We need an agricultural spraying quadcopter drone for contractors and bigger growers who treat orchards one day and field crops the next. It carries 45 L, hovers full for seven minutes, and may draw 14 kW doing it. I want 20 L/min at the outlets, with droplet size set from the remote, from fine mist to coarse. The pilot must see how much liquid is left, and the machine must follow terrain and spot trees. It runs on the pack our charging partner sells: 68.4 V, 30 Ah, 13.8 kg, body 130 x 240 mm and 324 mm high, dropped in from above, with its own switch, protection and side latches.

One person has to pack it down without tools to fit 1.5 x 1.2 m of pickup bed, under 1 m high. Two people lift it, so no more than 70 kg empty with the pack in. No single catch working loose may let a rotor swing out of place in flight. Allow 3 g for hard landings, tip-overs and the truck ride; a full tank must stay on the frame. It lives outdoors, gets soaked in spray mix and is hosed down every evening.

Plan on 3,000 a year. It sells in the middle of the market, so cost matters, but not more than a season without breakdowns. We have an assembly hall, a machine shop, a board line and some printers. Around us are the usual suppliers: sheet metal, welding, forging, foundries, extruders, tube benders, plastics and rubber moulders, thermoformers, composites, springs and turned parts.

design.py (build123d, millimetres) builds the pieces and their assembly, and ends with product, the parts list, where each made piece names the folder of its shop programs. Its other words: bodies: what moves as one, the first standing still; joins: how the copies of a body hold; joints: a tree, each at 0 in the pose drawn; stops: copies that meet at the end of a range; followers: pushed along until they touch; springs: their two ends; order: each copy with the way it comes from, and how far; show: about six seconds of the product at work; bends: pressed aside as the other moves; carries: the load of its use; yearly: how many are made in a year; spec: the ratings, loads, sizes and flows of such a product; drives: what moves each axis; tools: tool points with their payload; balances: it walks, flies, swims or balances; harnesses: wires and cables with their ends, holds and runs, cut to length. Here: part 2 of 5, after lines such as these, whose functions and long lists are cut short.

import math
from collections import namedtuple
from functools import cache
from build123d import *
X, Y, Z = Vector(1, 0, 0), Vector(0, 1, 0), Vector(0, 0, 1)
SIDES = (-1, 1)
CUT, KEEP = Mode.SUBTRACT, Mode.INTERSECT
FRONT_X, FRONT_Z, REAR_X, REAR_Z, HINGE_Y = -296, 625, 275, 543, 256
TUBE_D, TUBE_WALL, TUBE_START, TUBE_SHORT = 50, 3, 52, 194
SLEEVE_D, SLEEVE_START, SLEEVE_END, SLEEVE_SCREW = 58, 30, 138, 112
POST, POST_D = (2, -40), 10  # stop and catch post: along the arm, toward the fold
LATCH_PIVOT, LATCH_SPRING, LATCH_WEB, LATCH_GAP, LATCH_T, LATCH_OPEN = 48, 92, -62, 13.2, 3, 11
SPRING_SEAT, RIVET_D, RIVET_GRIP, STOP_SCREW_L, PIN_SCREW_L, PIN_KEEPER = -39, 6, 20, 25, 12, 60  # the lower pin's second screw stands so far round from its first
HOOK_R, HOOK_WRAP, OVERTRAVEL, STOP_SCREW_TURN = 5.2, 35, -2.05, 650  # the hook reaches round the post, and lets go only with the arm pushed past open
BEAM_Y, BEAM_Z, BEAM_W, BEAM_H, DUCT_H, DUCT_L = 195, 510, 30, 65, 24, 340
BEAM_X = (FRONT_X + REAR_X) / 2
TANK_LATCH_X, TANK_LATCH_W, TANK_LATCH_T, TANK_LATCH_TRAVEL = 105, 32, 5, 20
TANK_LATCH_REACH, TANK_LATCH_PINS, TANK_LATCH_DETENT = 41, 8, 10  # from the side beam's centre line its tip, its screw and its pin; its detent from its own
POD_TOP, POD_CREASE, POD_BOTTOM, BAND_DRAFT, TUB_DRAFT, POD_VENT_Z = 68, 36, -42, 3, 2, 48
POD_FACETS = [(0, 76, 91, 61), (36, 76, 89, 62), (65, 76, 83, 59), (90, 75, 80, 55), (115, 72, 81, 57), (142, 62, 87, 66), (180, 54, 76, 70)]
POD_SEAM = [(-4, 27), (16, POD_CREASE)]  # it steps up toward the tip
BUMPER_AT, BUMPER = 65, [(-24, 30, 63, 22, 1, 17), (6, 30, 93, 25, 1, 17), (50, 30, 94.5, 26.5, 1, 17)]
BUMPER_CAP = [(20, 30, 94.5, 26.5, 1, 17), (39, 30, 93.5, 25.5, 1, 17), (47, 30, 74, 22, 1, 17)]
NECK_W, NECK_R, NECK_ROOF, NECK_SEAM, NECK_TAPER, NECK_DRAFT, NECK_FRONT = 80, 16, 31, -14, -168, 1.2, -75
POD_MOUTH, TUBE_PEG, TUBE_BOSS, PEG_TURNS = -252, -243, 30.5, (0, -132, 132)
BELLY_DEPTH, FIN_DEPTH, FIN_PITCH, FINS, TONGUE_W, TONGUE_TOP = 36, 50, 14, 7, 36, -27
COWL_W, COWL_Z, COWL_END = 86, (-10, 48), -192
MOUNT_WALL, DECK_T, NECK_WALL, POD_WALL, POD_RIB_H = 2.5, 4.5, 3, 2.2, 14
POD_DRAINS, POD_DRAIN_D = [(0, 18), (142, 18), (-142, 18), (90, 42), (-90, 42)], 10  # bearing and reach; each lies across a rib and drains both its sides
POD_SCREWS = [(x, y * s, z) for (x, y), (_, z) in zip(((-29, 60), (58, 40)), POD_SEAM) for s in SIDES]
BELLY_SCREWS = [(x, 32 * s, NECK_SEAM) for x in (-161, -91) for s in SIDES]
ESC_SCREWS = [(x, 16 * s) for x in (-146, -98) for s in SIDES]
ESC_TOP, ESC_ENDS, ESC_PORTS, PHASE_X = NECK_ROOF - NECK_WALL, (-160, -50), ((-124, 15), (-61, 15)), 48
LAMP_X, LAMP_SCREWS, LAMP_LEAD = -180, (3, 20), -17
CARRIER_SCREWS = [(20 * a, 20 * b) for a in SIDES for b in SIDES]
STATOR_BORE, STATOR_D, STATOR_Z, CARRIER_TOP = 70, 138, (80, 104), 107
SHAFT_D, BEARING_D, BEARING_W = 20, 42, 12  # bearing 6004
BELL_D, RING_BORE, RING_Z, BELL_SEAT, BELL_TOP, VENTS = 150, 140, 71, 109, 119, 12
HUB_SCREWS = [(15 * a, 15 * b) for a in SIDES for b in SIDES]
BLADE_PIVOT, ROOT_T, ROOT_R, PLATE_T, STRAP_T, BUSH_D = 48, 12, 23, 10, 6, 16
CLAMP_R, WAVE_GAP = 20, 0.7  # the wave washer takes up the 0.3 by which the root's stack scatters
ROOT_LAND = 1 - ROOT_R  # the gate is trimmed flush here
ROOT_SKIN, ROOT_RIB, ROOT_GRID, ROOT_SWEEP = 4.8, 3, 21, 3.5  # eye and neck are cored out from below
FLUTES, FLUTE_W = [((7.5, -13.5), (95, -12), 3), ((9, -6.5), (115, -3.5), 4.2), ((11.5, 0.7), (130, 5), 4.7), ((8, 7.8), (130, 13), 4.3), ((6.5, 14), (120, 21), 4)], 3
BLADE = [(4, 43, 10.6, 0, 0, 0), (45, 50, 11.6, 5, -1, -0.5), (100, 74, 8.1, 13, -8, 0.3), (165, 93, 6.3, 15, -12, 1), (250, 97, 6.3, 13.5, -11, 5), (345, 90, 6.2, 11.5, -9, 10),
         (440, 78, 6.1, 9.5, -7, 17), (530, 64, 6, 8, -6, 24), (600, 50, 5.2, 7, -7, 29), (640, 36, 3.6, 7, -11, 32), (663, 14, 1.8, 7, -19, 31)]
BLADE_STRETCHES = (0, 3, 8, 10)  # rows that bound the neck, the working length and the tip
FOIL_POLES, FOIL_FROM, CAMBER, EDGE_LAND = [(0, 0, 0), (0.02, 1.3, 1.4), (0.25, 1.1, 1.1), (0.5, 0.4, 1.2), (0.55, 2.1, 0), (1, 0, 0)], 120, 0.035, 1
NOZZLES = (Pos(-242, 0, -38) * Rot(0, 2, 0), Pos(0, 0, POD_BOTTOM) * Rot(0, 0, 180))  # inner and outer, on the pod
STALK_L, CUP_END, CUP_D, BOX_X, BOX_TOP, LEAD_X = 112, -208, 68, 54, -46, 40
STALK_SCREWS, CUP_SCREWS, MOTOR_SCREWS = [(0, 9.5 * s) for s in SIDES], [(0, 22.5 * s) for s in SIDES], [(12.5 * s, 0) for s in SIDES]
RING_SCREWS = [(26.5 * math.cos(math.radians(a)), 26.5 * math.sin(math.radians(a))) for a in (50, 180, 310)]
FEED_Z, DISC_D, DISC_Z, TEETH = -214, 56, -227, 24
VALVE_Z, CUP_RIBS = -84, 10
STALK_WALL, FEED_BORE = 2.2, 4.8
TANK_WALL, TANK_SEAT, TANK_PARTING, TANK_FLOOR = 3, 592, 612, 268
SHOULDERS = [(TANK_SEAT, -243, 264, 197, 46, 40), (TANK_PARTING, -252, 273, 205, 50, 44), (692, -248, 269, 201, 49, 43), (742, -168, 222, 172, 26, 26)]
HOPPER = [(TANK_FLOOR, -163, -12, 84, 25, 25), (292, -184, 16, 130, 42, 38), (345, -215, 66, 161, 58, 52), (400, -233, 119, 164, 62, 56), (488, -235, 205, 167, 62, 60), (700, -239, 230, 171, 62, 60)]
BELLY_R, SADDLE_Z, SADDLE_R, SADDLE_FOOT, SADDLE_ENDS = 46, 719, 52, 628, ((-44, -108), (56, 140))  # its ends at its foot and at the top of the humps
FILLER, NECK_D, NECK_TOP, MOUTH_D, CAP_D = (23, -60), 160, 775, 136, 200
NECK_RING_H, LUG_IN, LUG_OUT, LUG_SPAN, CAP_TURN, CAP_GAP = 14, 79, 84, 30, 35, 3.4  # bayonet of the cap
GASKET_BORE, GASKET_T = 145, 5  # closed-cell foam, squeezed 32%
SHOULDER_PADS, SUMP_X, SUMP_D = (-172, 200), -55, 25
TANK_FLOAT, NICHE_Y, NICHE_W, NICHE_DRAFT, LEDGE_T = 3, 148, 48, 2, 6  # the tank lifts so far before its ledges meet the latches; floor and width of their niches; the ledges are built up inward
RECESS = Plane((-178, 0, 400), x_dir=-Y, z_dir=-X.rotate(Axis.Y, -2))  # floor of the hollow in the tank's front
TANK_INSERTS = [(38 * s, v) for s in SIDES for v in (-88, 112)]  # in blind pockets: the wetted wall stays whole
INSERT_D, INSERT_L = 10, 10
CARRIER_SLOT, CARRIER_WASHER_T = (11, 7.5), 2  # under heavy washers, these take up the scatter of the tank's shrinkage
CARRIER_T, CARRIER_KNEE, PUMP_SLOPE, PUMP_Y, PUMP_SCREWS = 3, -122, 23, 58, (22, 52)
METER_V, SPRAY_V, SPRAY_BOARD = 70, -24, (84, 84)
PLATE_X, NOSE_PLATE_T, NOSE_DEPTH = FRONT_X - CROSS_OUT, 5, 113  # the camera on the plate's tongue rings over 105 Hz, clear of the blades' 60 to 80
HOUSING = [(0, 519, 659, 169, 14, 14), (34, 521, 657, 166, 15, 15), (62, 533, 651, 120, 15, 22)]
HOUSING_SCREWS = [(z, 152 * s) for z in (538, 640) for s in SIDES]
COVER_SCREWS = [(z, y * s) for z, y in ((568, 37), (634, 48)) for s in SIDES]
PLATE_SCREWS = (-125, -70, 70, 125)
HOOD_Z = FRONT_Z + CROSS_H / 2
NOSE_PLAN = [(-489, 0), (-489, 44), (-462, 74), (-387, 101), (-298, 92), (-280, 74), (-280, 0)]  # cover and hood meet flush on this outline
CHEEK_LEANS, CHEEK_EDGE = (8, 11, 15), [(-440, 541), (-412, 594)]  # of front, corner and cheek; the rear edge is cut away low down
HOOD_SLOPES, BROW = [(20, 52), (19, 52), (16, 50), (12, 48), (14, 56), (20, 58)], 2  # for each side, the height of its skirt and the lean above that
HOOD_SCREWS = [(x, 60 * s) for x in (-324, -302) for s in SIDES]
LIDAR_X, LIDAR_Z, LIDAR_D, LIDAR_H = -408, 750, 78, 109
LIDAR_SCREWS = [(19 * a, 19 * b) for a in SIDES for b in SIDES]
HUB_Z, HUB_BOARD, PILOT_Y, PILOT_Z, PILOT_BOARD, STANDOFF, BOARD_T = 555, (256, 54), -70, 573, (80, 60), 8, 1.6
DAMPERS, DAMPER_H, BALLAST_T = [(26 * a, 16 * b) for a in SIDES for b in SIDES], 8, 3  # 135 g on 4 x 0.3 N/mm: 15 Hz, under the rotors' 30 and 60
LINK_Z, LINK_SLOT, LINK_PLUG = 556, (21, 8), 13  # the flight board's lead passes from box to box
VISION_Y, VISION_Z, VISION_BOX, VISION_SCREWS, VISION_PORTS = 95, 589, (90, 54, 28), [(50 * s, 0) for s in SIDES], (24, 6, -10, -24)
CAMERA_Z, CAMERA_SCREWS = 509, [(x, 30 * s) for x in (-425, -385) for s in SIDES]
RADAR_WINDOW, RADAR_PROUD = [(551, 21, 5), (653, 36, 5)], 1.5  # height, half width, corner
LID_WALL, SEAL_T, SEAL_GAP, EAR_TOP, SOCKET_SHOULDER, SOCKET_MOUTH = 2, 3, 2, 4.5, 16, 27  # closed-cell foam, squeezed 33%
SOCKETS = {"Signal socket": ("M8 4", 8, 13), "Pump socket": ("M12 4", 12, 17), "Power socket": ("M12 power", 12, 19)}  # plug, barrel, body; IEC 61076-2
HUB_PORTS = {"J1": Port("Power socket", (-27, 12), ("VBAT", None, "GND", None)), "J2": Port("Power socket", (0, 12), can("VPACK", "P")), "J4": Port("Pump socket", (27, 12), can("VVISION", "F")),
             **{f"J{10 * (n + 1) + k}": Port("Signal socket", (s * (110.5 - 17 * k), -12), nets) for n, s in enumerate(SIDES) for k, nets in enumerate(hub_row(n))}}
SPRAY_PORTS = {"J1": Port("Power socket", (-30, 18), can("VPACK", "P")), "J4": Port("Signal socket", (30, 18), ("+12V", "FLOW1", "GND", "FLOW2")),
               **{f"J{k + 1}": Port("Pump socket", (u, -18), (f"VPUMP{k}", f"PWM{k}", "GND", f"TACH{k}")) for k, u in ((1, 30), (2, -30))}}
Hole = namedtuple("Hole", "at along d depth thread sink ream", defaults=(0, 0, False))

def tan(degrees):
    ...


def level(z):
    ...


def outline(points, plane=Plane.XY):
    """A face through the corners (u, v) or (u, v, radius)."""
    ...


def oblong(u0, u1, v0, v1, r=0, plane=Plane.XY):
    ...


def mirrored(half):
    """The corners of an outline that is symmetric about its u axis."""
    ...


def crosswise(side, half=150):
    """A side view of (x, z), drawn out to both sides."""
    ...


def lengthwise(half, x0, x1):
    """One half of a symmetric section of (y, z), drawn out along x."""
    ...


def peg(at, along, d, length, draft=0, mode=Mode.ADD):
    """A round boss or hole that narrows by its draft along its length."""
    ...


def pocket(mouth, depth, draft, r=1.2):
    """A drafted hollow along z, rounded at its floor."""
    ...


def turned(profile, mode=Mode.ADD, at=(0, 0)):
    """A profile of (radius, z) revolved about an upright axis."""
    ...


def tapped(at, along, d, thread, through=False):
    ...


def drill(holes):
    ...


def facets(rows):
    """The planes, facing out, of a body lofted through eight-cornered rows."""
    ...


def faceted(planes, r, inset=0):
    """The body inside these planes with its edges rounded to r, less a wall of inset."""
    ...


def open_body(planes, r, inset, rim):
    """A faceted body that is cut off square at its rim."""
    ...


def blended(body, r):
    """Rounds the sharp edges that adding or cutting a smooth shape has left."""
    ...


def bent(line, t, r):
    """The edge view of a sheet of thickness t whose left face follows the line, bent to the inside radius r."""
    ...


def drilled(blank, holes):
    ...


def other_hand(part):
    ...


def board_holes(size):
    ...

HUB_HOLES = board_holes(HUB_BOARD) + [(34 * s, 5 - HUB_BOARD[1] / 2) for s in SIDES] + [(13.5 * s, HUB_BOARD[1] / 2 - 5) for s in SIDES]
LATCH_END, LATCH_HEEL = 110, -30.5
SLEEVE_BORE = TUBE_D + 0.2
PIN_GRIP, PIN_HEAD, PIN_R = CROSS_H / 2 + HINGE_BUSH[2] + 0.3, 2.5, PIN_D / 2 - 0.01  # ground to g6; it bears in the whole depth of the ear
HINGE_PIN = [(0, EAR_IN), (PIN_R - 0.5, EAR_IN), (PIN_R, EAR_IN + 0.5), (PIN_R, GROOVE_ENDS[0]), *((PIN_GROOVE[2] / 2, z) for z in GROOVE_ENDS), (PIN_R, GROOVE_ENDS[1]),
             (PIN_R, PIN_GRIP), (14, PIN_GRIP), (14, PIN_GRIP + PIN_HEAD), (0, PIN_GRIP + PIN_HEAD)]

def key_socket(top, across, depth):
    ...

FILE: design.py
@cache
def make_hinge_pin():
    with BuildPart() as pin:
        turned(HINGE_PIN)
        key_socket(PIN_GRIP + PIN_HEAD, 8, 6)
    return pin.part


def latch_cheek():
    """The hook at the left closes round the post; the thumb presses at the right. Off the post, the heel rests on the sleeve and keeps the spring pressed."""
    seat = Vector(POST[0] + HOOK_R - POST_D / 2, POST[1])
    lip, under = seat + (X * -HOOK_R).rotate(Axis.Z, -HOOK_WRAP), POST[1] - POST_D / 2
    with BuildSketch() as cheek:
        add(outline([(-16, LATCH_WEB - LATCH_T), (-16, -48), (-5, lip.Y + 1.3, 1), (lip.X, lip.Y + 1.3, 0.8), (lip.X, seat.Y), (seat.X, under), (22, under, 5), (30, LATCH_HEEL, 1.5), (36, LATCH_HEEL, 3),
                     (44, -32.3, 5), (55, -32.3, 5), (75, -46, 10), (LATCH_END, -49, 3), (LATCH_END, LATCH_WEB - LATCH_T)]))
        with Locations(seat):
            Circle(HOOK_R, mode=CUT)
    return cheek.sketch


LATCH_LINE = mirrored([(-30, LATCH_GAP / 2), (LATCH_WEB, LATCH_GAP / 2)])
LEVER_SEAT, LEVER_SCREWS, LEVER_WALL, LEVER_RIM = Plane(Y * (LATCH_WEB - LATCH_T), x_dir=X, z_dir=-Y), [(22, 0), (72, 0)], 2.5, -13
LEVER_PLAN = [(168, 8), (84, 24), (8, 24), (-5, 16)]
LATCH_HOLES = [tapped(LEVER_SEAT.from_local_coords(p), Y, 4, LATCH_T, True) for p in LEVER_SCREWS]


@cache
def make_fold_latch():
    with BuildPart() as latch:
        extrude(outline(bent(LATCH_LINE, LATCH_T, LATCH_T), Plane.YZ), 120, both=True)
        extrude(latch_cheek(), 12, both=True, mode=KEEP)
        peg((LATCH_PIVOT, POST[1], -12), Z, RIVET_D + 0.3, 24, mode=CUT)
        drill(LATCH_HOLES)
    return latch.part


@cache
def lever_skin(inset):
    plan = mirrored(LEVER_PLAN)
    sides = [Plane((*a, LEVER_RIM), z_dir=Vector(b[1] - a[1], a[0] - b[0]).normalized() + Z * tan(6)) for a, b in zip(plan, plan[1:] + plan)]
    return open_body([level(LEVER_WALL), Plane((LATCH_END + 10, 0, LEVER_WALL), z_dir=Z.rotate(Axis.Y, 6)), *sides], 5, inset, LEVER_RIM)


def lever_notch():
    """The hook comes out here."""
    w = LATCH_GAP / 2 + LATCH_T + 0.3
    return lengthwise([(w + 0.8, LEVER_RIM), (w, 0, 3)], -8, 2)


@cache
def make_latch_lever():
    """Covers the latch, and gives the hand its grip. z = 0 lies on the latch's web."""
    with BuildPart() as lever:
        add(lever_skin(0) - lever_skin(LEVER_WALL))
        add(lever_notch(), mode=CUT)
        for x, y in LEVER_SCREWS:
            peg((x, y, 0), Z, 4.5, LEVER_WALL, mode=CUT)
    return lever.part


def ring(bore, d, length):
    with BuildPart() as piece:
        turned([(bore / 2, 0), (d / 2, 0), (d / 2, length), (bore / 2, length)])
    return piece.part


@cache
def make_latch_spring():  # the coil's envelope
    return ring(6, 7.8, SPRING_SEAT - LATCH_WEB)


# ---------------------------------------------------------------- Motor pod: x outward along the arm

def facet(bearing, low, high):
    """The plane, facing out, through a lower and a higher (reach, z)."""
    return Plane(Vector(low[0], 0, low[1]).rotate(Axis.Z, bearing), z_dir=Vector(high[1] - low[1], 0, low[0] - high[0]).rotate(Axis.Z, bearing))


ALL_FACETS = POD_FACETS + [(-bearing, *reach) for bearing, *reach in POD_FACETS[1:-1]]
BAND = [facet(bearing, (reach + POD_CREASE * tan(BAND_DRAFT), 0), (reach, POD_CREASE)) for bearing, _, reach, _ in ALL_FACETS]
HEAD_BACK, TUBE_SEAT = BAND[len(POD_FACETS) - 1], Plane(X * (NECK_WALL - TUBE_SHORT), z_dir=X.rotate(Axis.Y, NECK_DRAFT))
TUBE_PEGS = [Z.rotate(Axis.X, turn) for turn in PEG_TURNS]


def beyond_seam(z):
    """All between the seam of mount and cover and this height."""
    return crosswise([(-150, z), (-150, POD_SEAM[0][1]), *POD_SEAM, (150, POD_CREASE), (150, z)])


def bumpers(rows, inset=0):
    return [Rot(0, 0, s * BUMPER_AT) * faceted(facets(rows), 4, inset) for s in SIDES]


@cache
def head_skin(inset):
    slopes = [facet(bearing, (reach, POD_CREASE + 2), (deck, POD_TOP)) for bearing, deck, reach, _ in ALL_FACETS]
    return faceted([Plane(Z * POD_BOTTOM, z_dir=-Z), level(POD_TOP - (DECK_T - MOUNT_WALL) * bool(inset)), *BAND, *slopes], 4, inset)


@cache
def neck_skin(high, inset):
    """The upper half of the neck, run on below the tube's axis. It narrows toward the tube."""
    sides = [Plane((NECK_TAPER, s * NECK_W / 2, 0), z_dir=Y.rotate(Axis.X, NECK_DRAFT).rotate(Axis.Z, 90 - s * (90 - turn))) for s in SIDES for turn in (0, 23)]
    ends = [Plane.YZ, Plane(X * (NECK_TAPER - 52), z_dir=-X), Plane(-Z * 80, z_dir=-Z)]
    return faceted([level(high), Plane((NECK_TAPER, 0, high), z_dir=Z.rotate(Axis.Y, -11)), *sides, *ends], NECK_R, inset)


def tube_core():
    """The socket as cast, and the way through its floor."""
    bore = Solid.make_cone(TUBE_D / 2 - 0.3, TUBE_D / 2 - 0.9, -TUBE_SHORT - POD_MOUTH, Plane.YZ.offset(POD_MOUTH))
    return bore + Solid.make_cone(TUBE_D / 2 - TUBE_WALL, TUBE_D / 2 - TUBE_WALL - 0.4, 5, Plane.YZ.offset(-TUBE_SHORT))


MOUNT_HOLES = [*(tapped(p, Z, 4, 9) for p in POD_SCREWS + BELLY_SCREWS), *(tapped(X * TUBE_PEG + out * TUBE_BOSS, -out, 5, 5.5, True) for out in TUBE_PEGS), *(Hole((-6, s * 80, POD_VENT_Z), -s * Y, 12, 7) for s in SIDES)]


@cache
def mount_casting():
    """Socket, neck and head in one. The neck's walls run on through the head as two webs; the controller lies under the roof, in the rotor's wash."""
    w, lean = NECK_W / 2, tan(NECK_DRAFT)
    spine = lengthwise([(w + z * lean, z) for z in (NECK_SEAM, POD_TOP - 1)], -100, 100) & crosswise([(-100, NECK_SEAM), (-58, NECK_SEAM, 20), (25, 48, 60), (100, 52), (100, POD_TOP), (-100, POD_TOP)])
    with BuildPart() as head_room:
        add(head_skin(MOUNT_WALL))
        add(spine - lengthwise([(w - NECK_WALL - z * lean, z) for z in (POD_BOTTOM, POD_TOP)], -100, 100), mode=CUT)
        for p in POD_SCREWS:
            peg(p, Z, 7.2, POD_TOP - p[2], -NECK_DRAFT, CUT)
    with BuildPart() as neck_room:
        add(neck_skin(NECK_ROOF, NECK_WALL))
        split(bisect_by=TUBE_SEAT)
        for x, y, _ in BELLY_SCREWS:
            extrude(oblong(x - 3.6, x + 3.6, y - math.copysign(3.6, y), math.copysign(50, y), 3.5, level(NECK_SEAM)), 50, taper=-NECK_DRAFT, mode=CUT)
    with BuildPart() as mount:
        add([head_skin(0), *bumpers(BUMPER_CAP)])
        add(beyond_seam(-80), mode=CUT)
        add(spine & head_skin(0))
        upper = neck_skin(NECK_ROOF, 0).split(Plane.XY)
        add((upper + upper.mirror(Plane.XY).split(level(NECK_SEAM))).split(HEAD_BACK))
        collar = 2 * TUBE_PEG - POD_MOUTH
        revolve(outline([(POD_MOUTH, 0), (POD_MOUTH, TUBE_BOSS - 3), (POD_MOUTH + 1.5, TUBE_BOSS), (collar, TUBE_BOSS), (collar + 3, SLEEVE_D / 2), (NECK_TAPER, SLEEVE_D / 2), (NECK_TAPER, 0)]), Axis.X)
        for room in (head_room.part, neck_room.part, tube_core()):
            add(room, mode=CUT)
        for p in POD_SCREWS + BELLY_SCREWS:
            peg(p, Z, 3.1, 8, 1.5, CUT)
        for x, y in ESC_SCREWS:
            peg((x, y, NECK_ROOF), -Z, 4.5, NECK_WALL, -3, CUT)
        for x, y, d in [(0, 0, 37), (PHASE_X, 0, 24), *((x, y, 6.6) for x, y in CARRIER_SCREWS), *((x, s * 55, 18) for x in (-6, 22) for s in SIDES)]:
            peg((x, y, POD_TOP), -Z, d, 6, -3, CUT)
    return mount.part


@cache
def make_motor_mount():
    with BuildPart() as mount:
        add(mount_casting())
        peg(X * -TUBE_SHORT, -X, SLEEVE_BORE, 70, mode=CUT)
        drill(MOUNT_HOLES)
    return mount.part


TRAY_ENDS = [Plane((x, 0, NECK_SEAM), z_dir=s * X.rotate(Axis.Y, BAND_DRAFT)) for s, x in ((1, TUBE_SEAT.origin.X + 0.6), (-1, NECK_FRONT))]


@cache
def tray_skin(depth, inset):
    """The neck below its seam, open at both ends."""
    return neck_skin(depth, inset).mirror(Plane.XY).split(level(NECK_SEAM), Keep.BOTTOM).split(TRAY_ENDS[0]).split(TRAY_ENDS[1])


def tray_room(depth, wall):
    with BuildPart() as room:
        add(tray_skin(depth, wall))
        for x, y, _ in BELLY_SCREWS:
            extrude(oblong(x - 6.2, x + 6.2, y - math.copysign(6.2, y), math.copysign(50, y), 6, level(NECK_SEAM)), -depth, taper=-2, mode=CUT)
    return room.part


def screw_wells():
    """The heads of the tray's screws lie sunk in its rounded edges."""
    for x, y, _ in BELLY_SCREWS:
        peg((x, y, NECK_SEAM), -Z, 4.5, 3, -3, CUT)
        peg((x, y, NECK_SEAM - 3), -Z, 8.2, 21, -2, CUT)


NOZZLE_PAD = Plane(NOZZLES[0])
BELLY_HOLES = [Hole(X * TUBE_PEG + out * (TUBE_BOSS + MOUNT_WALL), -out, 5.5, 4) for out in TUBE_PEGS[1:]]


def tongue_skin(inset):
    """A channel under the socket, which carries the inner nozzle."""
    w = TONGUE_W / 2 - inset
    channel = Solid.extrude_taper(outline(mirrored([(NECK_TAPER + 1 - inset, w, 3.5 - inset), (NOZZLE_PAD.origin.X - w, w, 9 - inset)]), level(-48)), Z * (48 + TONGUE_TOP + 2 * inset), -2)
    return channel.split(NOZZLE_PAD.offset(inset))


def ear_slice():
    return crosswise([(TUBE_PEG - 6.5, NECK_SEAM), (TUBE_PEG + 7.5, NECK_SEAM), (TUBE_PEG + 8.7, -BELLY_DEPTH), (TUBE_PEG - 7.7, -BELLY_DEPTH)])


@cache
def belly_casting():
    """Closes the neck of a rear arm to a box. Its ears lie on the socket's collar."""
    rail = TONGUE_W / 2 - 2
    with BuildPart() as belly:
        add(Plane.YZ.offset(POD_MOUTH) * ring(2 * TUBE_BOSS, 2 * (TUBE_BOSS + MOUNT_WALL), 30))
        add(ear_slice(), mode=KEEP)
        add([tray_skin(BELLY_DEPTH, 0), tongue_skin(0)])
        for k in range(FINS):
            x = NECK_TAPER + FIN_PITCH * k
            loft([oblong(x - t, x + t, -y, y, 0, level(z)) for t, y, z in ((1.7, 40.8, NECK_SEAM), (1.5, 40.3, -24), (0.9, 28, -FIN_DEPTH))], ruled=True)
        for s in SIDES:
            loft([oblong(x0, x1, s * rail - t, s * rail + t, 0, level(z)) for x0, x1, t, z in ((-220, NECK_FRONT - 2, 1.5, -34), (NECK_TAPER - 6, NECK_FRONT - 7, 1, -FIN_DEPTH))], ruled=True)
        add([tray_room(BELLY_DEPTH, MOUNT_WALL), tongue_skin(MOUNT_WALL)], mode=CUT)
        screw_wells()
        vents = [(x - 3.5, x + 3.5, 12) for x in (NECK_TAPER + FIN_PITCH * (k + 0.5) for k in range(4))]
        for x0, x1, w in [(-204, -178, 9), *vents, (-106, NECK_FRONT + 9, 9)]:  # the nozzle's lead, air, the hose
            extrude(oblong(x0, x1, -w, w, 3, level(-32)), -20, taper=-3, mode=CUT)
        for x, y in STALK_SCREWS:
            peg(NOZZLE_PAD.from_local_coords((x, y, MOUNT_WALL / 2)) + Z * 2, -Z, 4, 4, -3, CUT)
    return belly.part


@cache
def make_pod_belly():
    return drilled(belly_casting(), BELLY_HOLES)


def lamp_notch():
    """For the lamp's lead."""
    return crosswise([(LAMP_X + 3, NECK_SEAM), (LAMP_X + 2.5, LAMP_LEAD - 2.5, 2.2), (LAMP_X - 2.5, LAMP_LEAD - 2.5, 2.2), (LAMP_X - 3, NECK_SEAM)], 45)


@cache
def make_neck_floor():
    """Closes the neck of a front arm."""
    with BuildPart() as floor:
        add(tray_skin(NECK_ROOF, 0))
        add([tray_room(NECK_ROOF, POD_WALL), lamp_notch()], mode=CUT)
        screw_wells()
        for k in range(1, FINS - 2):
            x = NECK_TAPER + FIN_PITCH * (k + 0.5)
            extrude(oblong(x - 3, x + 3, -18, 18, 2.5, level(4 - NECK_ROOF)), -5, taper=-3, mode=CUT)
    return floor.part


COWL_FRONT = Plane((NECK_FRONT - 4, 0, COWL_Z[0]), z_dir=-X.rotate(Axis.Y, -NECK_DRAFT))


def lamp_plane(side):
    return Plane((LAMP_X, side * COWL_W / 2, 0), x_dir=-side * X, z_dir=(side * Y).rotate(Axis.X, side * NECK_DRAFT))


@cache
def cowl_skin(inset):
    low, top = COWL_Z
    sides = [p for s in SIDES for p in (lamp_plane(s), Plane((COWL_END, s * COWL_W / 2, 0), z_dir=(-0.5, s, 0.03)), Plane((0, s * (COWL_W / 2 - 10), top), z_dir=(0, s, 1)))]
    back = [Plane((COWL_END + 12, 0, top), z_dir=(-0.4, 0, 1)), Plane(X * (COWL_END - 16), z_dir=(-1, 0, 0.05))]
    return open_body([level(top), Plane.YZ, *back, *sides], 6, inset, low).split(COWL_FRONT)


def cowl_arch():
    """Over the socket."""
    r = SLEEVE_D / 2 + 0.4
    return lengthwise([(r + 1.5, COWL_Z[0]), (r - 0.5, r, r)], COWL_END - 20, COWL_END)


COWL_HOLES = [Hole(lamp_plane(s).from_local_coords((0, v)), -lamp_plane(s).z_dir, 3.4, 3) for s in SIDES for v in LAMP_SCREWS]


@cache
def cowl_moulding():
    """On the neck of a front arm, under the controller's screws. It carries the lamp, and its slots lead the wash onto the roof."""
    with BuildPart() as room:
        add(cowl_skin(POD_WALL))
        for x, y in ESC_SCREWS:
            turned([(0, NECK_ROOF), (6, NECK_ROOF), (6.4, COWL_Z[1] - POD_WALL - 0.8), (7.2, COWL_Z[1] - POD_WALL), (0, COWL_Z[1])], CUT, (x, y))
    with BuildPart() as cowl:
        add(cowl_skin(0))
        add([room.part, cowl_arch()], mode=CUT)
        for x, y in ESC_SCREWS:
            turned([(0, NECK_ROOF), (2.25, NECK_ROOF), (2.3, NECK_ROOF + 2), (4.1, NECK_ROOF + 2), (4.5, COWL_Z[1]), (0, COWL_Z[1])], CUT, (x, y))
        for x in (-170, -160, -132, -122, -112):
            extrude(oblong(x - 2.5, x + 2.5, -26, 26, 2, level(COWL_Z[1] - 3)), 3, taper=-3, mode=CUT)
    return cowl.part


@cache
def make_neck_cowl():
    return drilled(cowl_moulding(), COWL_HOLES)


@cache
def tub_skin(inset):
    knee = lambda reach: (reach + 0.6 - POD_CREASE * tan(TUB_DRAFT), 0)
    sides = [p for bearing, _, reach, floor in ALL_FACETS for p in (facet(bearing, knee(reach), (reach + 0.6, POD_CREASE)), facet(bearing, (floor, POD_BOTTOM), knee(reach)))]
    return faceted([Plane(Z * POD_BOTTOM, z_dir=-Z), level(POD_TOP), *sides], 10, inset) + bumpers(BUMPER, inset)


def tub_notch():
    """For the neck's walls, and below them for hose and lead."""
    w = NECK_W / 2
    return lengthwise([(24, POD_BOTTOM - 1), (25.5, NECK_SEAM - 0.3, 2), (w, NECK_SEAM - 0.3), (w + 2, POD_CREASE)], -90, ESC_ENDS[1])


@cache
def make_pod_cover():
    floor = POD_BOTTOM + POD_WALL
    rib = [(1.9, floor - 0.3), (0.9, floor + 0.7), (0.7, floor + POD_RIB_H)]
    with BuildPart() as room:
        add(tub_skin(POD_WALL))
        for p in POD_SCREWS:
            peg(p, -Z, 12, p[2] - POD_BOTTOM, -0.6, CUT)
        chamfer([e for e in room.edges() if e.bounding_box().max.Z < 0 and any(math.dist(tuple(e @ 0.5)[:2], p[:2]) < 7 for p in POD_SCREWS) and e.geom_type != GeomType.LINE], 0.8)
    with BuildPart() as cover:
        turned([*((17 + u, *rest) for u, *rest in rib), *((17 - u, *rest) for u, *rest in rib[::-1])])
        for bearing in (0, -90, 90, -142, 142):
            add(Rot(0, 0, bearing) * Pos(0, 0, -0.1) * lengthwise(rib, 17, 90))
        add(tub_skin(1), mode=KEEP)
        add(tub_skin(0) - room.part)
        add([beyond_seam(80), tub_notch()], mode=CUT)
        for x, y, z in POD_SCREWS:
            peg((x, y, z), -Z, 4.5, 3, mode=CUT)
            peg((x, y, z - 3), -Z, 8.2, z - POD_BOTTOM, -0.6, CUT)
        for x, y in STALK_SCREWS:
            peg((x, y, floor), -Z, 4, POD_WALL, mode=CUT)
        for bearing, reach in POD_DRAINS:
            peg(Vector(reach, 0, POD_BOTTOM).rotate(Axis.Z, bearing), Z, POD_DRAIN_D, POD_WALL + 3, 0.6, CUT)
    return cover.part


def pocket_side(z, way):
    """A bearing seat that opens at z, from its shoulder to its lead-in."""
    r = BEARING_D / 2 - 0.005  # K7
    return [(18.5, z - way * BEARING_W), (r, z - way * BEARING_W), (r, z - way * 0.5), (r + 0.5, z)]


STATOR_SEAT = STATOR_BORE / 2 - 0.02  # bonded: a press fit would close the bearing seat under it
CARRIER_OUTSIDE = [(38, POD_TOP), (38, STATOR_Z[0]), (STATOR_SEAT, STATOR_Z[0]), (STATOR_SEAT, CARRIER_TOP - 1), (STATOR_SEAT - 1, CARRIER_TOP)]
CARRIER_HOLES = [tapped((x, y, POD_TOP), Z, 6, 14) for x, y in CARRIER_SCREWS]


@cache
def make_stator_carrier():
    with BuildPart() as carrier:
        turned([*CARRIER_OUTSIDE, *pocket_side(CARRIER_TOP, 1)[::-1], *pocket_side(POD_TOP, -1)])
        drill(CARRIER_HOLES)
    return carrier.part


SHAFT_ENDS, JOURNAL_R = (POD_TOP - 0.15, BELL_TOP - 0.5), SHAFT_D / 2 + 0.005  # the end washer seats on the shaft, not on the bearings; k5
SHAFT_SIDE = [(9.5, SHAFT_ENDS[0]), (JOURNAL_R, SHAFT_ENDS[0] + 0.5), (JOURNAL_R, CARRIER_TOP), (12.5, CARRIER_TOP), (12.5, BELL_SEAT),
              (SHAFT_D / 2 + 0.02, BELL_SEAT), (SHAFT_D / 2 + 0.02, SHAFT_ENDS[1] - 0.5), (9.52, SHAFT_ENDS[1])]

SHAFT_HOLES = [tapped((0, 0, SHAFT_ENDS[0]), Z, 8, 16), tapped((0, 0, SHAFT_ENDS[1]), -Z, 8, 16)]


@cache
def make_rotor_shaft():
    with BuildPart() as shaft:
        turned([(0, SHAFT_ENDS[0]), *SHAFT_SIDE, (0, SHAFT_ENDS[1])])
        drill(SHAFT_HOLES)
    return shaft.part


BELL_HOLES = [tapped((x, y, BELL_TOP), -Z, 5, 9, True) for x, y in HUB_SCREWS]
SPIGOT_R, BELL_FOOT, VENT_TOP = RING_BORE / 2 - 0.03, BELL_SEAT - 3.5, BELL_SEAT + 4


@cache
def bell_casting():
    """The rim stands on twelve feet; the gaps between them are the cooling vents."""
    r = BELL_D / 2
    with BuildPart() as bell:
        turned([(9.6, BELL_SEAT - 0.5), (14, BELL_SEAT - 0.5), (14.5, BELL_TOP - 3, 1), (r - 8, BELL_TOP - 3, 1), (r - 7.5, BELL_FOOT), (SPIGOT_R + 0.4, BELL_FOOT), (SPIGOT_R + 0.6, BELL_SEAT - 0.5),
                (r - 0.2, BELL_SEAT - 0.5), (r, VENT_TOP), (r - 1, BELL_TOP - 2.5), (r - 4, BELL_TOP), (9.1, BELL_TOP)])
        for k in range(VENTS):
            turn = Rot(0, 0, 360 / VENTS * (k + 0.5))
            extrude(turn * oblong(r - 12, r + 3, -9.5, 9.5, 0, level(VENT_TOP - 9)), 9, taper=4, mode=CUT)
        for k in range(VENTS // 2):
            extrude(Rot(0, 0, 720 / VENTS * k) * oblong(13, r - 6.5, -1.4, 1.4, 0, level(BELL_TOP - 2.5)), -4.5, taper=3)
        for x, y in HUB_SCREWS:
            peg((x, y, BELL_TOP - 2), -Z, 10.5, 7, 3)
    return bell.part


@cache
def make_rotor_bell():
    with BuildPart() as bell:
        add(bell_casting())
        turned([(SPIGOT_R, BELL_SEAT), (80, BELL_SEAT), (80, 100), (SPIGOT_R, 100)], CUT)
        turned([(0, 100), (15.5, 100), (15.5, BELL_SEAT), (SHAFT_D / 2, BELL_SEAT), (SHAFT_D / 2, BELL_TOP), (0, BELL_TOP)], CUT)
        drill(BELL_HOLES)
    return bell.part


def clamp_outline(waist):
    r = CLAMP_R
    return outline(mirrored([(BLADE_PIVOT + r, r, 17), (0, waist, 60), (-BLADE_PIVOT - r, r, 17)]))


LOWER_PLATE_HOLES = [Hole((0, 0, PLATE_T), -Z, 8.4, PLATE_T + 2, sink=18), *(Hole((x, y, PLATE_T), -Z, 5.3, PLATE_T + 2, sink=11.3) for x, y in HUB_SCREWS),
                     *(tapped((s * BLADE_PIVOT, 0, PLATE_T), -Z, 8, PLATE_T, True) for s in SIDES)]


@cache
def make_lower_blade_plate():
    with BuildPart() as plate:
        extrude(clamp_outline(26), PLATE_T)
        drill(LOWER_PLATE_HOLES)
    return plate.part


@cache
def make_upper_blade_plate():
    with BuildPart() as plate:
        extrude(clamp_outline(13), STRAP_T)
        for s in SIDES:
            peg((s * BLADE_PIVOT, 0, 0), Z, 8.4, STRAP_T, mode=CUT)
    return plate.part


def blade_station(row):
    span, _, _, angle, lead, rise = row
    return Plane((span, lead, rise), x_dir=Y.rotate(Axis.X, angle), z_dir=X)


def aerofoil(row):
    """Cambered section with a land at each edge; toward the root it fills out to an oval as wide as the eye."""
    span, chord, thick = row[:3]
    foil = min(1, (span - BLADE[0][0]) / (FOIL_FROM - BLADE[0][0]))
    top, under = ([Vector(chord * (0.5 - u), 7.5 * CAMBER * chord * foil * u * (1 - u) + s * (EDGE_LAND + (thick - EDGE_LAND) * (a + foil * (b - a))) / 2) for u, a, b in FOIL_POLES] for s in (1, -1))
    return blade_station(row) * Face(Wire([Edge.make_bezier(*top), Edge.make_line(top[-1], under[-1]), Edge.make_bezier(*under), Edge.make_line(under[0], top[0])]))


@cache
def wing_stretches():
    return [Solid.make_loft([aerofoil(row).outer_wire() for row in BLADE[a:b + 1]]) for a, b in zip(BLADE_STRETCHES, BLADE_STRETCHES[1:])]


def root_pocket(cell):
    rim = outline(cell, level(-ROOT_T)).outer_wire().offset_2d(ROOT_T * tan(1) - ROOT_RIB / 2)
    steel = Solid.extrude_taper(Face(rim), Z * 2.5 * ROOT_T, 1)
    return Rot(0, 0, ROOT_SWEEP) * steel.fillet(1.5, steel.edges().group_by(Axis.Z)[1])


def root_flute(start, end, skin):
    """Round at its ends and at its floor, which follows the blade's upper side."""
    run, r = Vector(end) - Vector(start), FLUTE_W / 2 + ROOT_T / 2 * tan(1)
    mouth = oblong(-r, run.length + r, -r, r, r, Plane((*start, -ROOT_T), x_dir=run, z_dir=Z))
    steel = (Pos(0, 0, -skin) * wing_stretches()[0] & Solid.extrude_taper(mouth, Z * 2.5 * ROOT_T, 1)).solid()
    return steel.fillet(0.8, max(steel.faces(), key=lambda face: face.area * face.normal_at().Z).edges())


def root_pockets():
    """Spokes stay behind and beside the bush. Ahead of it, the ribs between the flutes run unbroken and at full depth through the neck."""
    k = tan(22.5)
    sector = root_pocket(mirrored([(x, x * k) for x in (ROOT_GRID, (BUSH_D + ROOT_RIB) / 2)])).split(level(ROOT_T / 2 - ROOT_SKIN), Keep.BOTTOM)
    return [*(Rot(0, 0, 45 * j) * sector for j in range(2, 7)), *(root_flute(*flute) for flute in FLUTES)]


@cache
def make_blade_ccw():
    with BuildPart() as blade:
        add(wing_stretches())
        turned([(0, ROOT_T / 2), (ROOT_R - 0.7, ROOT_T / 2), (ROOT_R - 0.2, ROOT_T / 2 - 0.5), (ROOT_R, 0), (ROOT_R - 0.2, 0.5 - ROOT_T / 2), (ROOT_R - 0.7, -ROOT_T / 2), (0, -ROOT_T / 2)])
        split(bisect_by=Plane.YZ.offset(ROOT_LAND))
        for s in SIDES:
            peg((0, 0, 0), Z * s, BUSH_D + 0.2, ROOT_T, -0.6, CUT)
        add(root_pockets(), mode=CUT)
    return blade.part


@cache
def make_blade_cw():
    return other_hand(make_blade_ccw())


# ---------------------------------------------------------------- Nozzle: x toward its neighbour

@cache
def stalk_skin(inset):
    i = inset
    with BuildPart() as skin:
        turned([(0, -i), (16.3 - i, -i), (17 - i, -i - 0.7), (19.5 - i, -88 - i / 2, 4), (29.5 - i, -102 - i / 2, 4), (30 - i, -STALK_L), (0, -STALK_L)])
        for x, w, low, high in ((BOX_X, 14, -STALK_L, BOX_TOP), (27, 8, BOX_TOP - 4, BOX_TOP + 22)):
            box = Solid.extrude_taper(oblong(0, x - i, i - w, w - i, 6 - i, level(low)), Z * (high - low - i), 1)
            add(box.fillet(3.3 - i, box.edges().group_by(Axis.Z)[-1]))
    return skin.part


VALVE_SEAT = Plane((BOX_X - (STALK_L + VALVE_Z) * tan(1), 0, VALVE_Z), x_dir=Y, z_dir=X.rotate(Axis.Y, -1))
STALK_HOLES = [Hole(VALVE_SEAT.origin, -VALVE_SEAT.z_dir, 10.2, 4)]


@cache
def stalk_moulding():
    with BuildPart() as stalk:
        for x, y in STALK_SCREWS:
            peg((x, y, -13), Z, 7, 12, -1)
        for x, y in CUP_SCREWS:
            peg((x, y, -STALK_L), Z, 7, 22, -1)
        add(stalk_skin(1), mode=KEEP)
        add(stalk_skin(0) - stalk_skin(STALK_WALL))
        for x, y in STALK_SCREWS:
            peg((x, y, 0), -Z, 3, 13, 0.6, CUT)
        for x, y in CUP_SCREWS:
            peg((x, y, -STALK_L), Z, 3, 11.5, 0.6, CUT)
        peg((LEAD_X, 0, BOX_TOP), -Z, 9, 3, mode=CUT)
    return stalk.part


@cache
def make_nozzle_stalk():
    return drilled(stalk_moulding(), STALK_HOLES)


CUP_HOLES = [tapped((x, y, CUP_END), Z, 3, 7) for x, y in RING_SCREWS]


@cache
def cup_casting():
    top, r = -STALK_L, CUP_D / 2
    with BuildPart() as room:
        turned([(0, top - 2.5), (27.3, top - 2.5), (28, top - 3.2), (29, top - 33), (r - 3.2, top - 37), (r - 2, CUP_END), (0, CUP_END)])
        for x, y in RING_SCREWS:
            rib = Rot(0, 0, math.degrees(math.atan2(y, x))) * oblong(22.5, 42, -4.2, 4.2, 4, level(top))
            extrude(rib, CUP_END - top, taper=0.7, mode=CUT)
    with BuildPart() as cup:
        turned([(0, top), (29.4, top), (30, top - 0.6), (31, top - 32), (r - 1.2, top - 36), (r, CUP_END), (0, CUP_END)])
        for k in range(CUP_RIBS):
            extrude(Rot(0, 0, 360 / CUP_RIBS * (k + 0.5)) * oblong(28, r - 1.5, -2, 2, 0, level(top - 37)), 31, taper=1.5)
        add(room.part, mode=CUT)
        for x, y, d in [(0, 0, 11), *((x, y, 3.9) for x, y in CUP_SCREWS), *((x, y, 3.4) for x, y in MOTOR_SCREWS)]:
            peg((x, y, top), -Z, d, 3, -3, CUT)
    return cup.part


@cache
def make_nozzle_cup():
    return drilled(cup_casting(), CUP_HOLES)


FEED_MOUTH = CUP_D / 2 + 2
FEED_HOLES = [tapped((FEED_MOUTH, 0, FEED_Z), -X, 6, 14)]


@cache
def feed_moulding():
    """Closes the cup, leads the liquid onto the disc, and carries the fixed teeth of the second stage."""
    r, rim = CUP_D / 2, CUP_END - 12
    with BuildPart() as feed:
        turned([(5.5, CUP_END), (r, CUP_END), (r - 0.8, rim), (r - 3.6, rim), (r - 3.9, CUP_END - 3, 0.8), (5.5, CUP_END - 3)])
        extrude(outline(mirrored([(FEED_MOUTH, 6.1), (8.5, 6.1, 5)]), level(CUP_END)), -12, taper=1)
        for k in range(TEETH):
            extrude(Rot(0, 0, 360 / TEETH * (k + 0.5)) * oblong(r - 3.4, r - 1, -1.2, 1.2, 0, level(rim)), -8, taper=2)
        peg((FEED_MOUTH, 0, FEED_Z), -X, FEED_BORE, FEED_MOUTH - 11, 0.6, CUT)
        peg((14, 0, rim), Z, 4, 6, mode=CUT)
        for x, y in RING_SCREWS:
            peg((x, y, CUP_END), -Z, 3.4, 3, mode=CUT)
    return feed.part


@cache
def make_feed_ring():
    return drilled(feed_moulding(), FEED_HOLES)


@cache
def make_spray_disc():
    r = DISC_D / 2
    with BuildPart() as disc:
        turned([(0, DISC_Z), (r, DISC_Z), (r - 0.1, DISC_Z + 2), (6, DISC_Z + 2, 1), (5, DISC_Z + 7), (0, DISC_Z + 7)])
        for k in range(18):
            extrude(Rot(0, 0, 20 * k) * oblong(12, r - 0.6, -0.7, 0.7, 0, level(DISC_Z + 2)), 2.5, taper=3)
        add(shaft_flat(0.05, DISC_Z, 7), mode=CUT)
    return disc.part


def shaft_flat(play, z, length):
    """The nozzle motor's 6 mm shaft end with its flat."""
    return Solid.make_cylinder(3 + play, length, level(z)).split(Plane.YZ.offset(2.3 + play), Keep.BOTTOM)


# ---------------------------------------------------------------- Tank

def latch_niche(end, i):
    """Under the shoulder; a loose core of the mould forms it. Its floor is the ledge that a tank latch holds."""
    lean, ledge = -tan(NICHE_DRAFT), Vector(0, BEAM_Y - TANK_LATCH_REACH, BEAM_Z + BEAM_H - TANK_FLOAT)
    return faceted([Plane(ledge, z_dir=(0, lean, -1)).offset(i * (LEDGE_T / TANK_WALL - 1)), Plane(Y * NICHE_Y, z_dir=-Y), Plane(Y * 220, z_dir=Y), level(TANK_PARTING + 20),
                    *(Plane((BEAM_X + end * TANK_LATCH_X + s * NICHE_W / 2, NICHE_Y, 0), z_dir=(s, lean, 0)) for s in SIDES)], 4, -i)


@cache
def hopper_skin(i):
    """With the hollow for the pumps in front, and a sunk panel and two niches in each side; i is the inset."""
    recess = [Plane(RECESS.origin, z_dir=-RECESS.z_dir), Plane(-X * 300, z_dir=-X), Plane(Z * 200, z_dir=-Z), level(760),
              *(Plane((-178, s * 56, 400), z_dir=(0.25, s, 0.03)) for s in SIDES)]
    edge = Vector(0, 164, 480)
    panel = faceted([Plane(edge, z_dir=(0, -1, 0.055)), Plane(Y * 220, z_dir=Y), Plane(Z * 280, z_dir=-Z), Plane(edge, z_dir=(0, -1, 1)),
                     Plane(edge - X * 140, z_dir=(-1, -1, 0.06)), Plane(edge, z_dir=(1, -1, 0.06))], 4, -i)
    hopper = blended(faceted(facets(HOPPER), BELLY_R, i) - faceted(recess, 8, -i), 8 - i)
    hollows = [panel, *(latch_niche(end, i) for end in SIDES)]
    return blended(hopper - [*hollows, *(h.mirror(Plane.XZ) for h in hollows)], 6 - i)


@cache
def shoulder_skin(i):
    """Two humps; the saddle between them runs on down each side."""
    top = SHOULDERS[-1][0]
    ends = [Plane((foot, 0, SADDLE_FOOT), z_dir=(s * (top - SADDLE_FOOT), 0, s * (foot - head))) for s, (foot, head) in zip(SIDES, SADDLE_ENDS)]
    gap = faceted([*ends, Plane(Z * SADDLE_FOOT, z_dir=-Z), level(800), *(Plane(Y * s * 260, z_dir=Y * s) for s in SIDES)], 10, -i)
    waist = lengthwise([(194 - i, TANK_SEAT), (176 - i, SADDLE_Z - i, SADDLE_R - i)], -300, 300)
    return blended(faceted(facets(SHOULDERS), 14, i) - blended(gap - waist, 6 + i), 7 - i)


@cache
def tank_skin(i):
    r = NECK_D / 2 - i
    neck = Pos(*FILLER) * Solid.revolve(outline([(0, 690), (r + 1.4, 690), (r, NECK_TOP - i, 5 - i), (0, NECK_TOP - i)], Plane.XZ), 360, Axis.Z)
    pad = faceted(facets([(TANK_SEAT + 1, -20, 20, 195, 2, 2), (TANK_PARTING + 1, -22, 22, 206.5, 2, 2), (664, -21, 21, 204, 2, 2), (672, -20, 20, 196, 2, 2)]), 5, i)
    nest = lathed([(0, 1), (INSERT_D / 2 + 2 * i + 2, 1), (INSERT_D / 2 + i, -1 - i), (INSERT_D / 2 + i, -INSERT_L - i, 2 + i), (0, -INSERT_L - i)])
    return blended(shoulder_skin(i) + [hopper_skin(i), neck], 3 + i) + [Pos(X * x) * pad for x in SHOULDER_PADS] - [RECESS * Pos(*p) * nest for p in TANK_INSERTS]


TANK_HOLES = [Hole((SUMP_X, 0, TANK_FLOOR), Z, SUMP_D, 6)]


@cache
def make_tank():
    with BuildPart() as tank:
        add(tank_skin(0))
        add(tank_skin(TANK_WALL), mode=CUT)
        peg((*FILLER, NECK_TOP), -Z, MOUTH_D, 6, mode=CUT)
        drill(TANK_HOLES)
    return tank.part


def sectors(r0, r1, z0, z1, start, span):
    """Three like stretches of a ring, evenly spaced."""
    section = outline([(r0, z0), (r1, z0), (r1, z1), (r0, z1)], Plane.XZ)
    return [Rot(0, 0, start + 120 * k) * Solid.revolve(section, span, Axis.Z) for k in range(3)]


@cache
def make_neck_ring():
    """z = 0 is the sealing face. Each lug has a ramp that draws the cap down."""
    r = MOUTH_D / 2
    with BuildPart() as neck:
        turned([(r, 0), (LUG_IN, 0), (LUG_IN, -3), (r + 7.5, -3), (r + 7, -3.5), (r + 6.8, -NECK_RING_H), (r + 3.7, -NECK_RING_H), (r + 3.5, -3.5), (r + 3, -3), (r, -3)])
        add(sectors(LUG_IN - 1, LUG_OUT, -3, 0, 0, LUG_SPAN))
        for k in range(3):
            extrude(Rot(0, 0, LUG_SPAN + 120 * k) * outline([(-12, -3), (0.5, -3), (0.5, -1.8)], Plane.YZ.offset(LUG_IN)), 6, mode=CUT)
    return neck.part


def cap_windows():
    """The mould reaches the top of each lug through these."""
    lugs = sectors(LUG_IN + 0.6, LUG_OUT + 0.5, -CAP_GAP - 6, -CAP_GAP - 3, 0, LUG_SPAN)
    return [Solid.extrude_taper(lug.faces().sort_by(Axis.Z)[-1], Z * 11, -3) for lug in lugs]


@cache
def make_tank_cap():
    """z = 0 lies on the gasket. The inner skirt carries the lugs and their stops, the outer one the grips."""
    r, n, g, under = CAP_D / 2, LUG_OUT + 0.3, GASKET_BORE / 2, -CAP_GAP - 6
    with BuildPart() as cap:
        turned([(5.1, 0), (g - 2, 0), (g - 1.9, -1.4), (g - 0.1, -1.4), (g, 0), (n, 0), (n + 0.1, under), (n + 2.8, under), (n + 3, 0), (r - 7, 0), (r - 3.2, -5), (r - 2.8, -21), (r, -21), (r - 0.6, -4, 2), (r - 6, 3, 2), (5.1, 3)])
        for start, span in ((0, LUG_SPAN + 2), (-CAP_TURN - 2, 2)):
            add(sectors(LUG_IN + 0.6, n + 1, under, 0, start, span))
        add(cap_windows(), mode=CUT)
        for k in range(12):
            extrude(Rot(0, 0, 30 * k) * oblong(r - 2.4, r + 2, -8, 8, 1.5, level(-21)), 16, taper=2)
        for s in SIDES:
            extrude(oblong(s * 24, s * 62, -1.6, 1.6, 1, level(3)), 12, taper=1.5)
    return cap.part


@cache
def make_cap_gasket():
    return ring(GASKET_BORE - 1.4, 2 * LUG_IN, GASKET_T)


CARRIER_TURN = 90 - PUMP_SLOPE + 2
TONGUE = Plane((0, CARRIER_KNEE, 0), x_dir=X, z_dir=Z.rotate(Axis.X, -CARRIER_TURN))  # underside of the tongue; it runs along -y
SPRAY_COVER_SCREWS, METER_SCREWS = [(0, 54 * s) for s in SIDES], [(40 * s, METER_V + 14) for s in SIDES]


def carrier_line():
    tip = TONGUE.from_local_coords((0, -64))
    return [(tip.Y, tip.Z), (CARRIER_KNEE, 0), (122, 0)]


@cache
def make_pump_carrier():
    """Lies in the tank's front hollow, z forward; the forked tongue carries the pumps."""
    with BuildPart() as carrier:
        extrude(outline(bent(carrier_line()[::-1], CARRIER_T, 3), Plane.YZ), 48, both=True)
        extrude(oblong(-PUMP_Y - 10, PUMP_Y + 10, -64, -12, 4, TONGUE), CARRIER_T)
        extrude(oblong(-30, 30, -80, -16, 5, TONGUE), CARRIER_T, mode=CUT)
        with BuildSketch():
            with Locations(*TANK_INSERTS[::2]):
                Circle(CARRIER_SLOT[1] / 2)
            with Locations(*TANK_INSERTS[1::2]):
                SlotOverall(*CARRIER_SLOT, rotation=90)
            with Locations(*((u, v + SPRAY_V) for u, v in board_holes(SPRAY_BOARD))):
                Circle(2.1)
        extrude(amount=CARRIER_T, mode=CUT)
        for s in SIDES:
            for v in PUMP_SCREWS:
                peg(TONGUE.from_local_coords((s * PUMP_Y, -v)), TONGUE.z_dir, 4.5, CARRIER_T, mode=CUT)
        drill(PUMP_CARRIER_HOLES)
    return carrier.part


PUMP_CARRIER_HOLES = [tapped((u, v, CARRIER_T), -Z, 3, CARRIER_T, True) for u, v in [(u, v + SPRAY_V) for u, v in SPRAY_COVER_SCREWS] + METER_SCREWS]


def box_outline(size, out, z=0):
    """Round a board of this size, so far outside its lid's inner wall."""
    u, v = (length / 2 + 1.5 + out for length in size)
    return oblong(-u, u, -v, v, 3 + out, level(z))


def lid_height(sheet):
    return STANDOFF - sheet + BOARD_T + SOCKET_SHOULDER + SEAL_GAP + LID_WALL


def lid(size, high, ears, ports=()):
    """A box over a board. Its rim presses a gasket until the feet of the ears meet the sheet."""
    with BuildPart() as box:
        extrude(box_outline(size, LID_WALL, SEAL_GAP), high - SEAL_GAP, taper=1)
        fillet(box.edges().group_by(Axis.Z)[-1], LID_WALL)
        for x, y in ears:
            extrude(oblong(x - 9.5, x + 9.5, y - 9.5, y + 9.5, 4, level(SEAL_GAP)), EAR_TOP - SEAL_GAP, taper=2)
            peg((x, y, SEAL_GAP), -Z, 8, SEAL_GAP, 3)
            peg((x, y, 0), Z, 3.8, EAR_TOP, 2, CUT)
        pocket(box_outline(size, 0, SEAL_GAP), high - SEAL_GAP - LID_WALL, 1)
        for port in ports:
            peg((*port.at, high), -Z, SOCKETS[port.socket][1] + 0.8, LID_WALL, mode=CUT)
    return box.part


def box_gasket(size):
    with BuildPart() as gasket:
        extrude(box_outline(size, LID_WALL + 1.5) - box_outline(size, -1), SEAL_T)
    return gasket.part


def socket_seal(faces, ports):
    """Grips the sockets' barrels, and lies on their shoulders under the lid."""
    with BuildPart() as seal:
        extrude(faces, SEAL_T)
        for port in ports:
            peg((*port.at, 0), Z, SOCKETS[port.socket][1] - 0.4, SEAL_T, mode=CUT)
    return seal.part


@cache
def make_spray_cover():
    return lid(SPRAY_BOARD, lid_height(CARRIER_T), SPRAY_COVER_SCREWS, SPRAY_PORTS.values())


@cache
def make_spray_gasket():
    return box_gasket(SPRAY_BOARD)


@cache
def make_spray_seal():
    return socket_seal(oblong(-41, 41, -31, 29, 4), SPRAY_PORTS.values())


# ---------------------------------------------------------------- Nose

HUB_COVER_SCREWS, CASE_SCREWS = [(139 * s, 0) for s in SIDES], [(54 * s, -5) for s in SIDES]
NOSE_PLATE_HOLES = [*(tapped((x, y, CAMERA_Z), Z, 3, NOSE_PLATE_T, True) for x, y in CAMERA_SCREWS),
                    *(tapped((PLATE_X, y, z), -X, 3, NOSE_PLATE_T, True) for z, y in HOUSING_SCREWS[:2]),
                    *(tapped((PLATE_X, u, HUB_Z + v), -X, 3, NOSE_PLATE_T, True) for u, v in HUB_COVER_SCREWS),
                    *(tapped((PLATE_X, PILOT_Y + u, PILOT_Z + v), -X, 3, NOSE_PLATE_T, True) for u, v in CASE_SCREWS + DAMPERS),
                    *(tapped((PLATE_X, VISION_Y + u, VISION_Z + v), -X, 4, NOSE_PLATE_T, True) for u, v in VISION_SCREWS),
                    *(Hole((PLATE_X, u, HUB_Z + v), -X, 4.2, NOSE_PLATE_T + 1) for u, v in HUB_HOLES)]
NOSE_PLATE_SIDE = [(169, 519, 16), (169, HOOD_Z - 1, 16)]
NOSE_LINE = [(PLATE_X - NOSE_PLATE_T, HOOD_Z - 1), (PLATE_X - NOSE_PLATE_T, CAMERA_Z + NOSE_PLATE_T), (-436, CAMERA_Z + NOSE_PLATE_T)]


def link_slot(u, v, plane=Plane.XY):
    w, h = LINK_SLOT
    return oblong(u - w / 2, u + w / 2, v - h / 2, v + h / 2, 3, plane)


@cache
def make_nose_plate():
    with BuildPart() as plate:
        extrude(outline(bent(NOSE_LINE[::-1], NOSE_PLATE_T, NOSE_PLATE_T), Plane.XZ), 42, both=True)
        add(lengthwise([(42, 522), (48, 522), (48, 519), *NOSE_PLATE_SIDE], PLATE_X, PLATE_X - NOSE_PLATE_T))
        back = Plane.YZ.offset(PLATE_X)
        extrude([link_slot(PILOT_Y, LINK_Z, back), oblong(-58, 58, 620, 650, 8, back)], -NOSE_PLATE_T, mode=CUT)
        for y, z, d in [*((y, FRONT_Z, 5.5) for y in PLATE_SCREWS), *((y, z, 5) for z, y in HOUSING_SCREWS[2:])]:
            peg((PLATE_X, y, z), -X, d, NOSE_PLATE_T, mode=CUT)
        drill(NOSE_PLATE_HOLES)
    return plate.part


NOSE = Location(Plane(X * (PLATE_X - NOSE_PLATE_T), x_dir=Z, z_dir=-X))
SNOUT = Plane(NOSE).offset(NOSE_DEPTH)


def nose_sides(rows, out=0):
    """Planes on both sides along NOSE_PLAN, from the front; each row has the height above it and the lean toward the middle."""
    planes = []
    for a, b, (rise, lean) in zip(NOSE_PLAN, NOSE_PLAN[1:], rows):
        normal = Vector(a[1] - b[1], b[0] - a[0]).normalized()
        planes += [Plane((a[0], s * a[1], HOOD_Z + rise), z_dir=(normal.X, s * normal.Y, tan(lean))).offset(out) for s in (SIDES if normal.Y else (1,))]
    return planes


CHEEKS = nose_sides([(0, -lean) for lean in CHEEK_LEANS])


@cache
def housing_skin(inset):
    """Its snout carries the radar and the cover."""
    snout = [SNOUT, Plane(X * (PLATE_X - 30), z_dir=X), Plane((SNOUT.origin.X, 0, 646), z_dir=(-0.03, 0, 1)), Plane((SNOUT.origin.X, 0, 549), z_dir=(-0.1, 0, -1)), *(p.offset(-4) for p in CHEEKS[-2:])]
    with BuildPart() as skin:
        add([faceted([Plane(-Z * 16, z_dir=-Z), *facets(HOUSING)[1:]], 8, inset), NOSE.inverse() * faceted(snout, 6, inset)])
        for s in SIDES:
            scoop = [Plane((0, s * 158, 8), z_dir=(0, -s, -0.1)), Plane(Y * s * 200, z_dir=Y * s), Plane(Z * 8, z_dir=-Z), level(80), Plane((556, 0, 8), z_dir=(-1, 0, -0.05)), Plane((600, 0, 8), z_dir=(1, 0, -0.05))]
            add(faceted(scoop, 2, -inset), mode=CUT)
    return blended(skin.part, 1.2).split(Plane.XY)


RADAR_SCREWS = [(566, 0), (632, 0)]
LIDAR_WAY = 48  # ahead of the nose plate
HOUSING_HOLES = [Hole((HOOD_Z, 0, LIDAR_WAY), -X, 20, 12)]


def housing_notch():
    """In the floor, for the vision computer's leads; it also drains the nose."""
    return Solid.extrude(outline([(VISION_Y - 32, 0), (VISION_Y - 31, 19, 3), (VISION_Y + 31, 19, 3), (VISION_Y + 32, 0)], Plane.YZ.offset(515)), X * 12)


@cache
def housing_moulding():
    """x is up and z forward, from the nose plate."""
    with BuildPart() as housing:
        for x, y in HOUSING_SCREWS:
            peg((x, y, 0), Z, 13, 60, -1)
        add(housing_skin(1), mode=KEEP)
        add(housing_skin(0) - housing_skin(2.5))
        add(housing_notch(), mode=CUT)
        extrude(oblong(580, 620, -20, 20, 8, level(NOSE_DEPTH - 3)), 4, taper=2, mode=CUT)
        for x, y in HOUSING_SCREWS:
            peg((x, y, 2.5), Z, 9, 70, -1, CUT)
            peg((x, y, 0), Z, 5 if x > FRONT_Z else 4, 3, mode=CUT)
        for x, y, d in [*((*p, 4) for p in COVER_SCREWS), *((*p, 4.5) for p in RADAR_SCREWS)]:
            peg((x, y, NOSE_DEPTH), -Z, d, 3, mode=CUT)
    return housing.part


@cache
def make_nose_housing():
    return drilled(housing_moulding(), HOUSING_HOLES)


def behind_cheeks():
    (x0, z0), (x1, z1) = CHEEK_EDGE
    return crosswise([(x0, 400), (x0, z0 + 4), (x1, z1, 20), (x1, HOOD_Z - 16, 15), (x1 + 18, HOOD_Z + 8), (x1 + 18, 800), (0, 800), (0, 400)], 250)


@cache
def cover_skin(inset):
    """A shield that narrows downward, open under the hood."""
    chin = Plane((CHEEK_EDGE[0][0], 0, CHEEK_EDGE[0][1]), z_dir=(-0.05, 0, -1))
    return faceted([*CHEEKS, chin, level(LIDAR_Z), Plane(X * PLATE_X, z_dir=X)], 12, inset).split(Plane((CHEEK_EDGE[1][0] + 14, 0, HOOD_Z), z_dir=(-0.01, 0, 1)), Keep.BOTTOM)


def radar_prism(gap):
    (low, w0, r), (high, w1, _) = RADAR_WINDOW
    return Solid.extrude_taper(outline(mirrored([(high + gap, w1 + gap, r + gap), (low - gap, w0 + gap, r + gap)]), SNOUT), -X * 60, 1)


@cache
def make_nose_cover():
    with BuildPart() as cover:
        for p in COVER_SCREWS:
            peg(SNOUT.from_local_coords(p), -X, 6.8, 50, -0.55)
            peg(SNOUT.from_local_coords(p), -X, 3, 50, 0.55, CUT)
        add(cover_skin(1), mode=KEEP)
        add(cover_skin(0) - cover_skin(2.5))
        add([behind_cheeks(), radar_prism(0.4)], mode=CUT)
        for s in SIDES:
            extrude(outline([(614, s * 57, 1.5), (648, s * 62, 1.5), (648, s * 69, 1.5), (614, s * 62, 1.5)], SNOUT.offset(-12)), 50, dir=-X, taper=0.6, mode=CUT)
    return cover.part


@cache
def hood_skin(inset):
    """A brow over the radar, and slopes that sweep up into the lidar's turret."""
    skirt = nose_sides([(0, 3)] * len(HOOD_SLOPES))
    dome = faceted([Plane(Z * (HOOD_Z - 50), z_dir=-Z), skirt[0].offset(BROW), *skirt[1:], *nose_sides(HOOD_SLOPES)], 16, inset)
    turret = Pos(X * LIDAR_X) * Solid.revolve(outline([(0, 680), (54 - inset, 680), (42 - inset, LIDAR_Z - inset, 4 - inset), (0, LIDAR_Z - inset)], Plane.XZ), 360, Axis.Z)
    return blended(dome + turret, 14 + inset).split(level(HOOD_Z))


@cache
def make_nose_hood():
    with BuildPart() as hood:
        for x, y in HOOD_SCREWS:
            peg((x, y, HOOD_Z), Z, 13, 45, -1)
        add(hood_skin(1), mode=KEEP)
        add(hood_skin(0) - hood_skin(2.5))
        for x, y in HOOD_SCREWS:
            peg((x, y, HOOD_Z + 2.5), Z, 9, 50, -1, CUT)
            peg((x, y, HOOD_Z), Z, 4.5, 3, mode=CUT)
        for x, y, d in [(0, 0, 24), *((x, y, 3.4) for x, y in LIDAR_SCREWS)]:
            peg((LIDAR_X + x, y, LIDAR_Z), -Z, d, 3, mode=CUT)
    return hood.part


CASE, CASE_H, CASE_VENT = (PILOT_BOARD[0] + 4, PILOT_BOARD[1] + 4), 40, (28, 18)  # the board swings 3 each way


@cache
def make_hub_cover():
    return lid(HUB_BOARD, lid_height(NOSE_PLATE_T), HUB_COVER_SCREWS, HUB_PORTS.values())


@cache
def make_hub_gasket():
    return box_gasket(HUB_BOARD)


@cache
def make_hub_seal():
    half = [(119, -21, 3), (119, -3, 3), (38, -3, 3), (38, 23, 3)]
    return socket_seal(outline(half + [(-u, v, r) for u, v, r in half[::-1]]), HUB_PORTS.values())
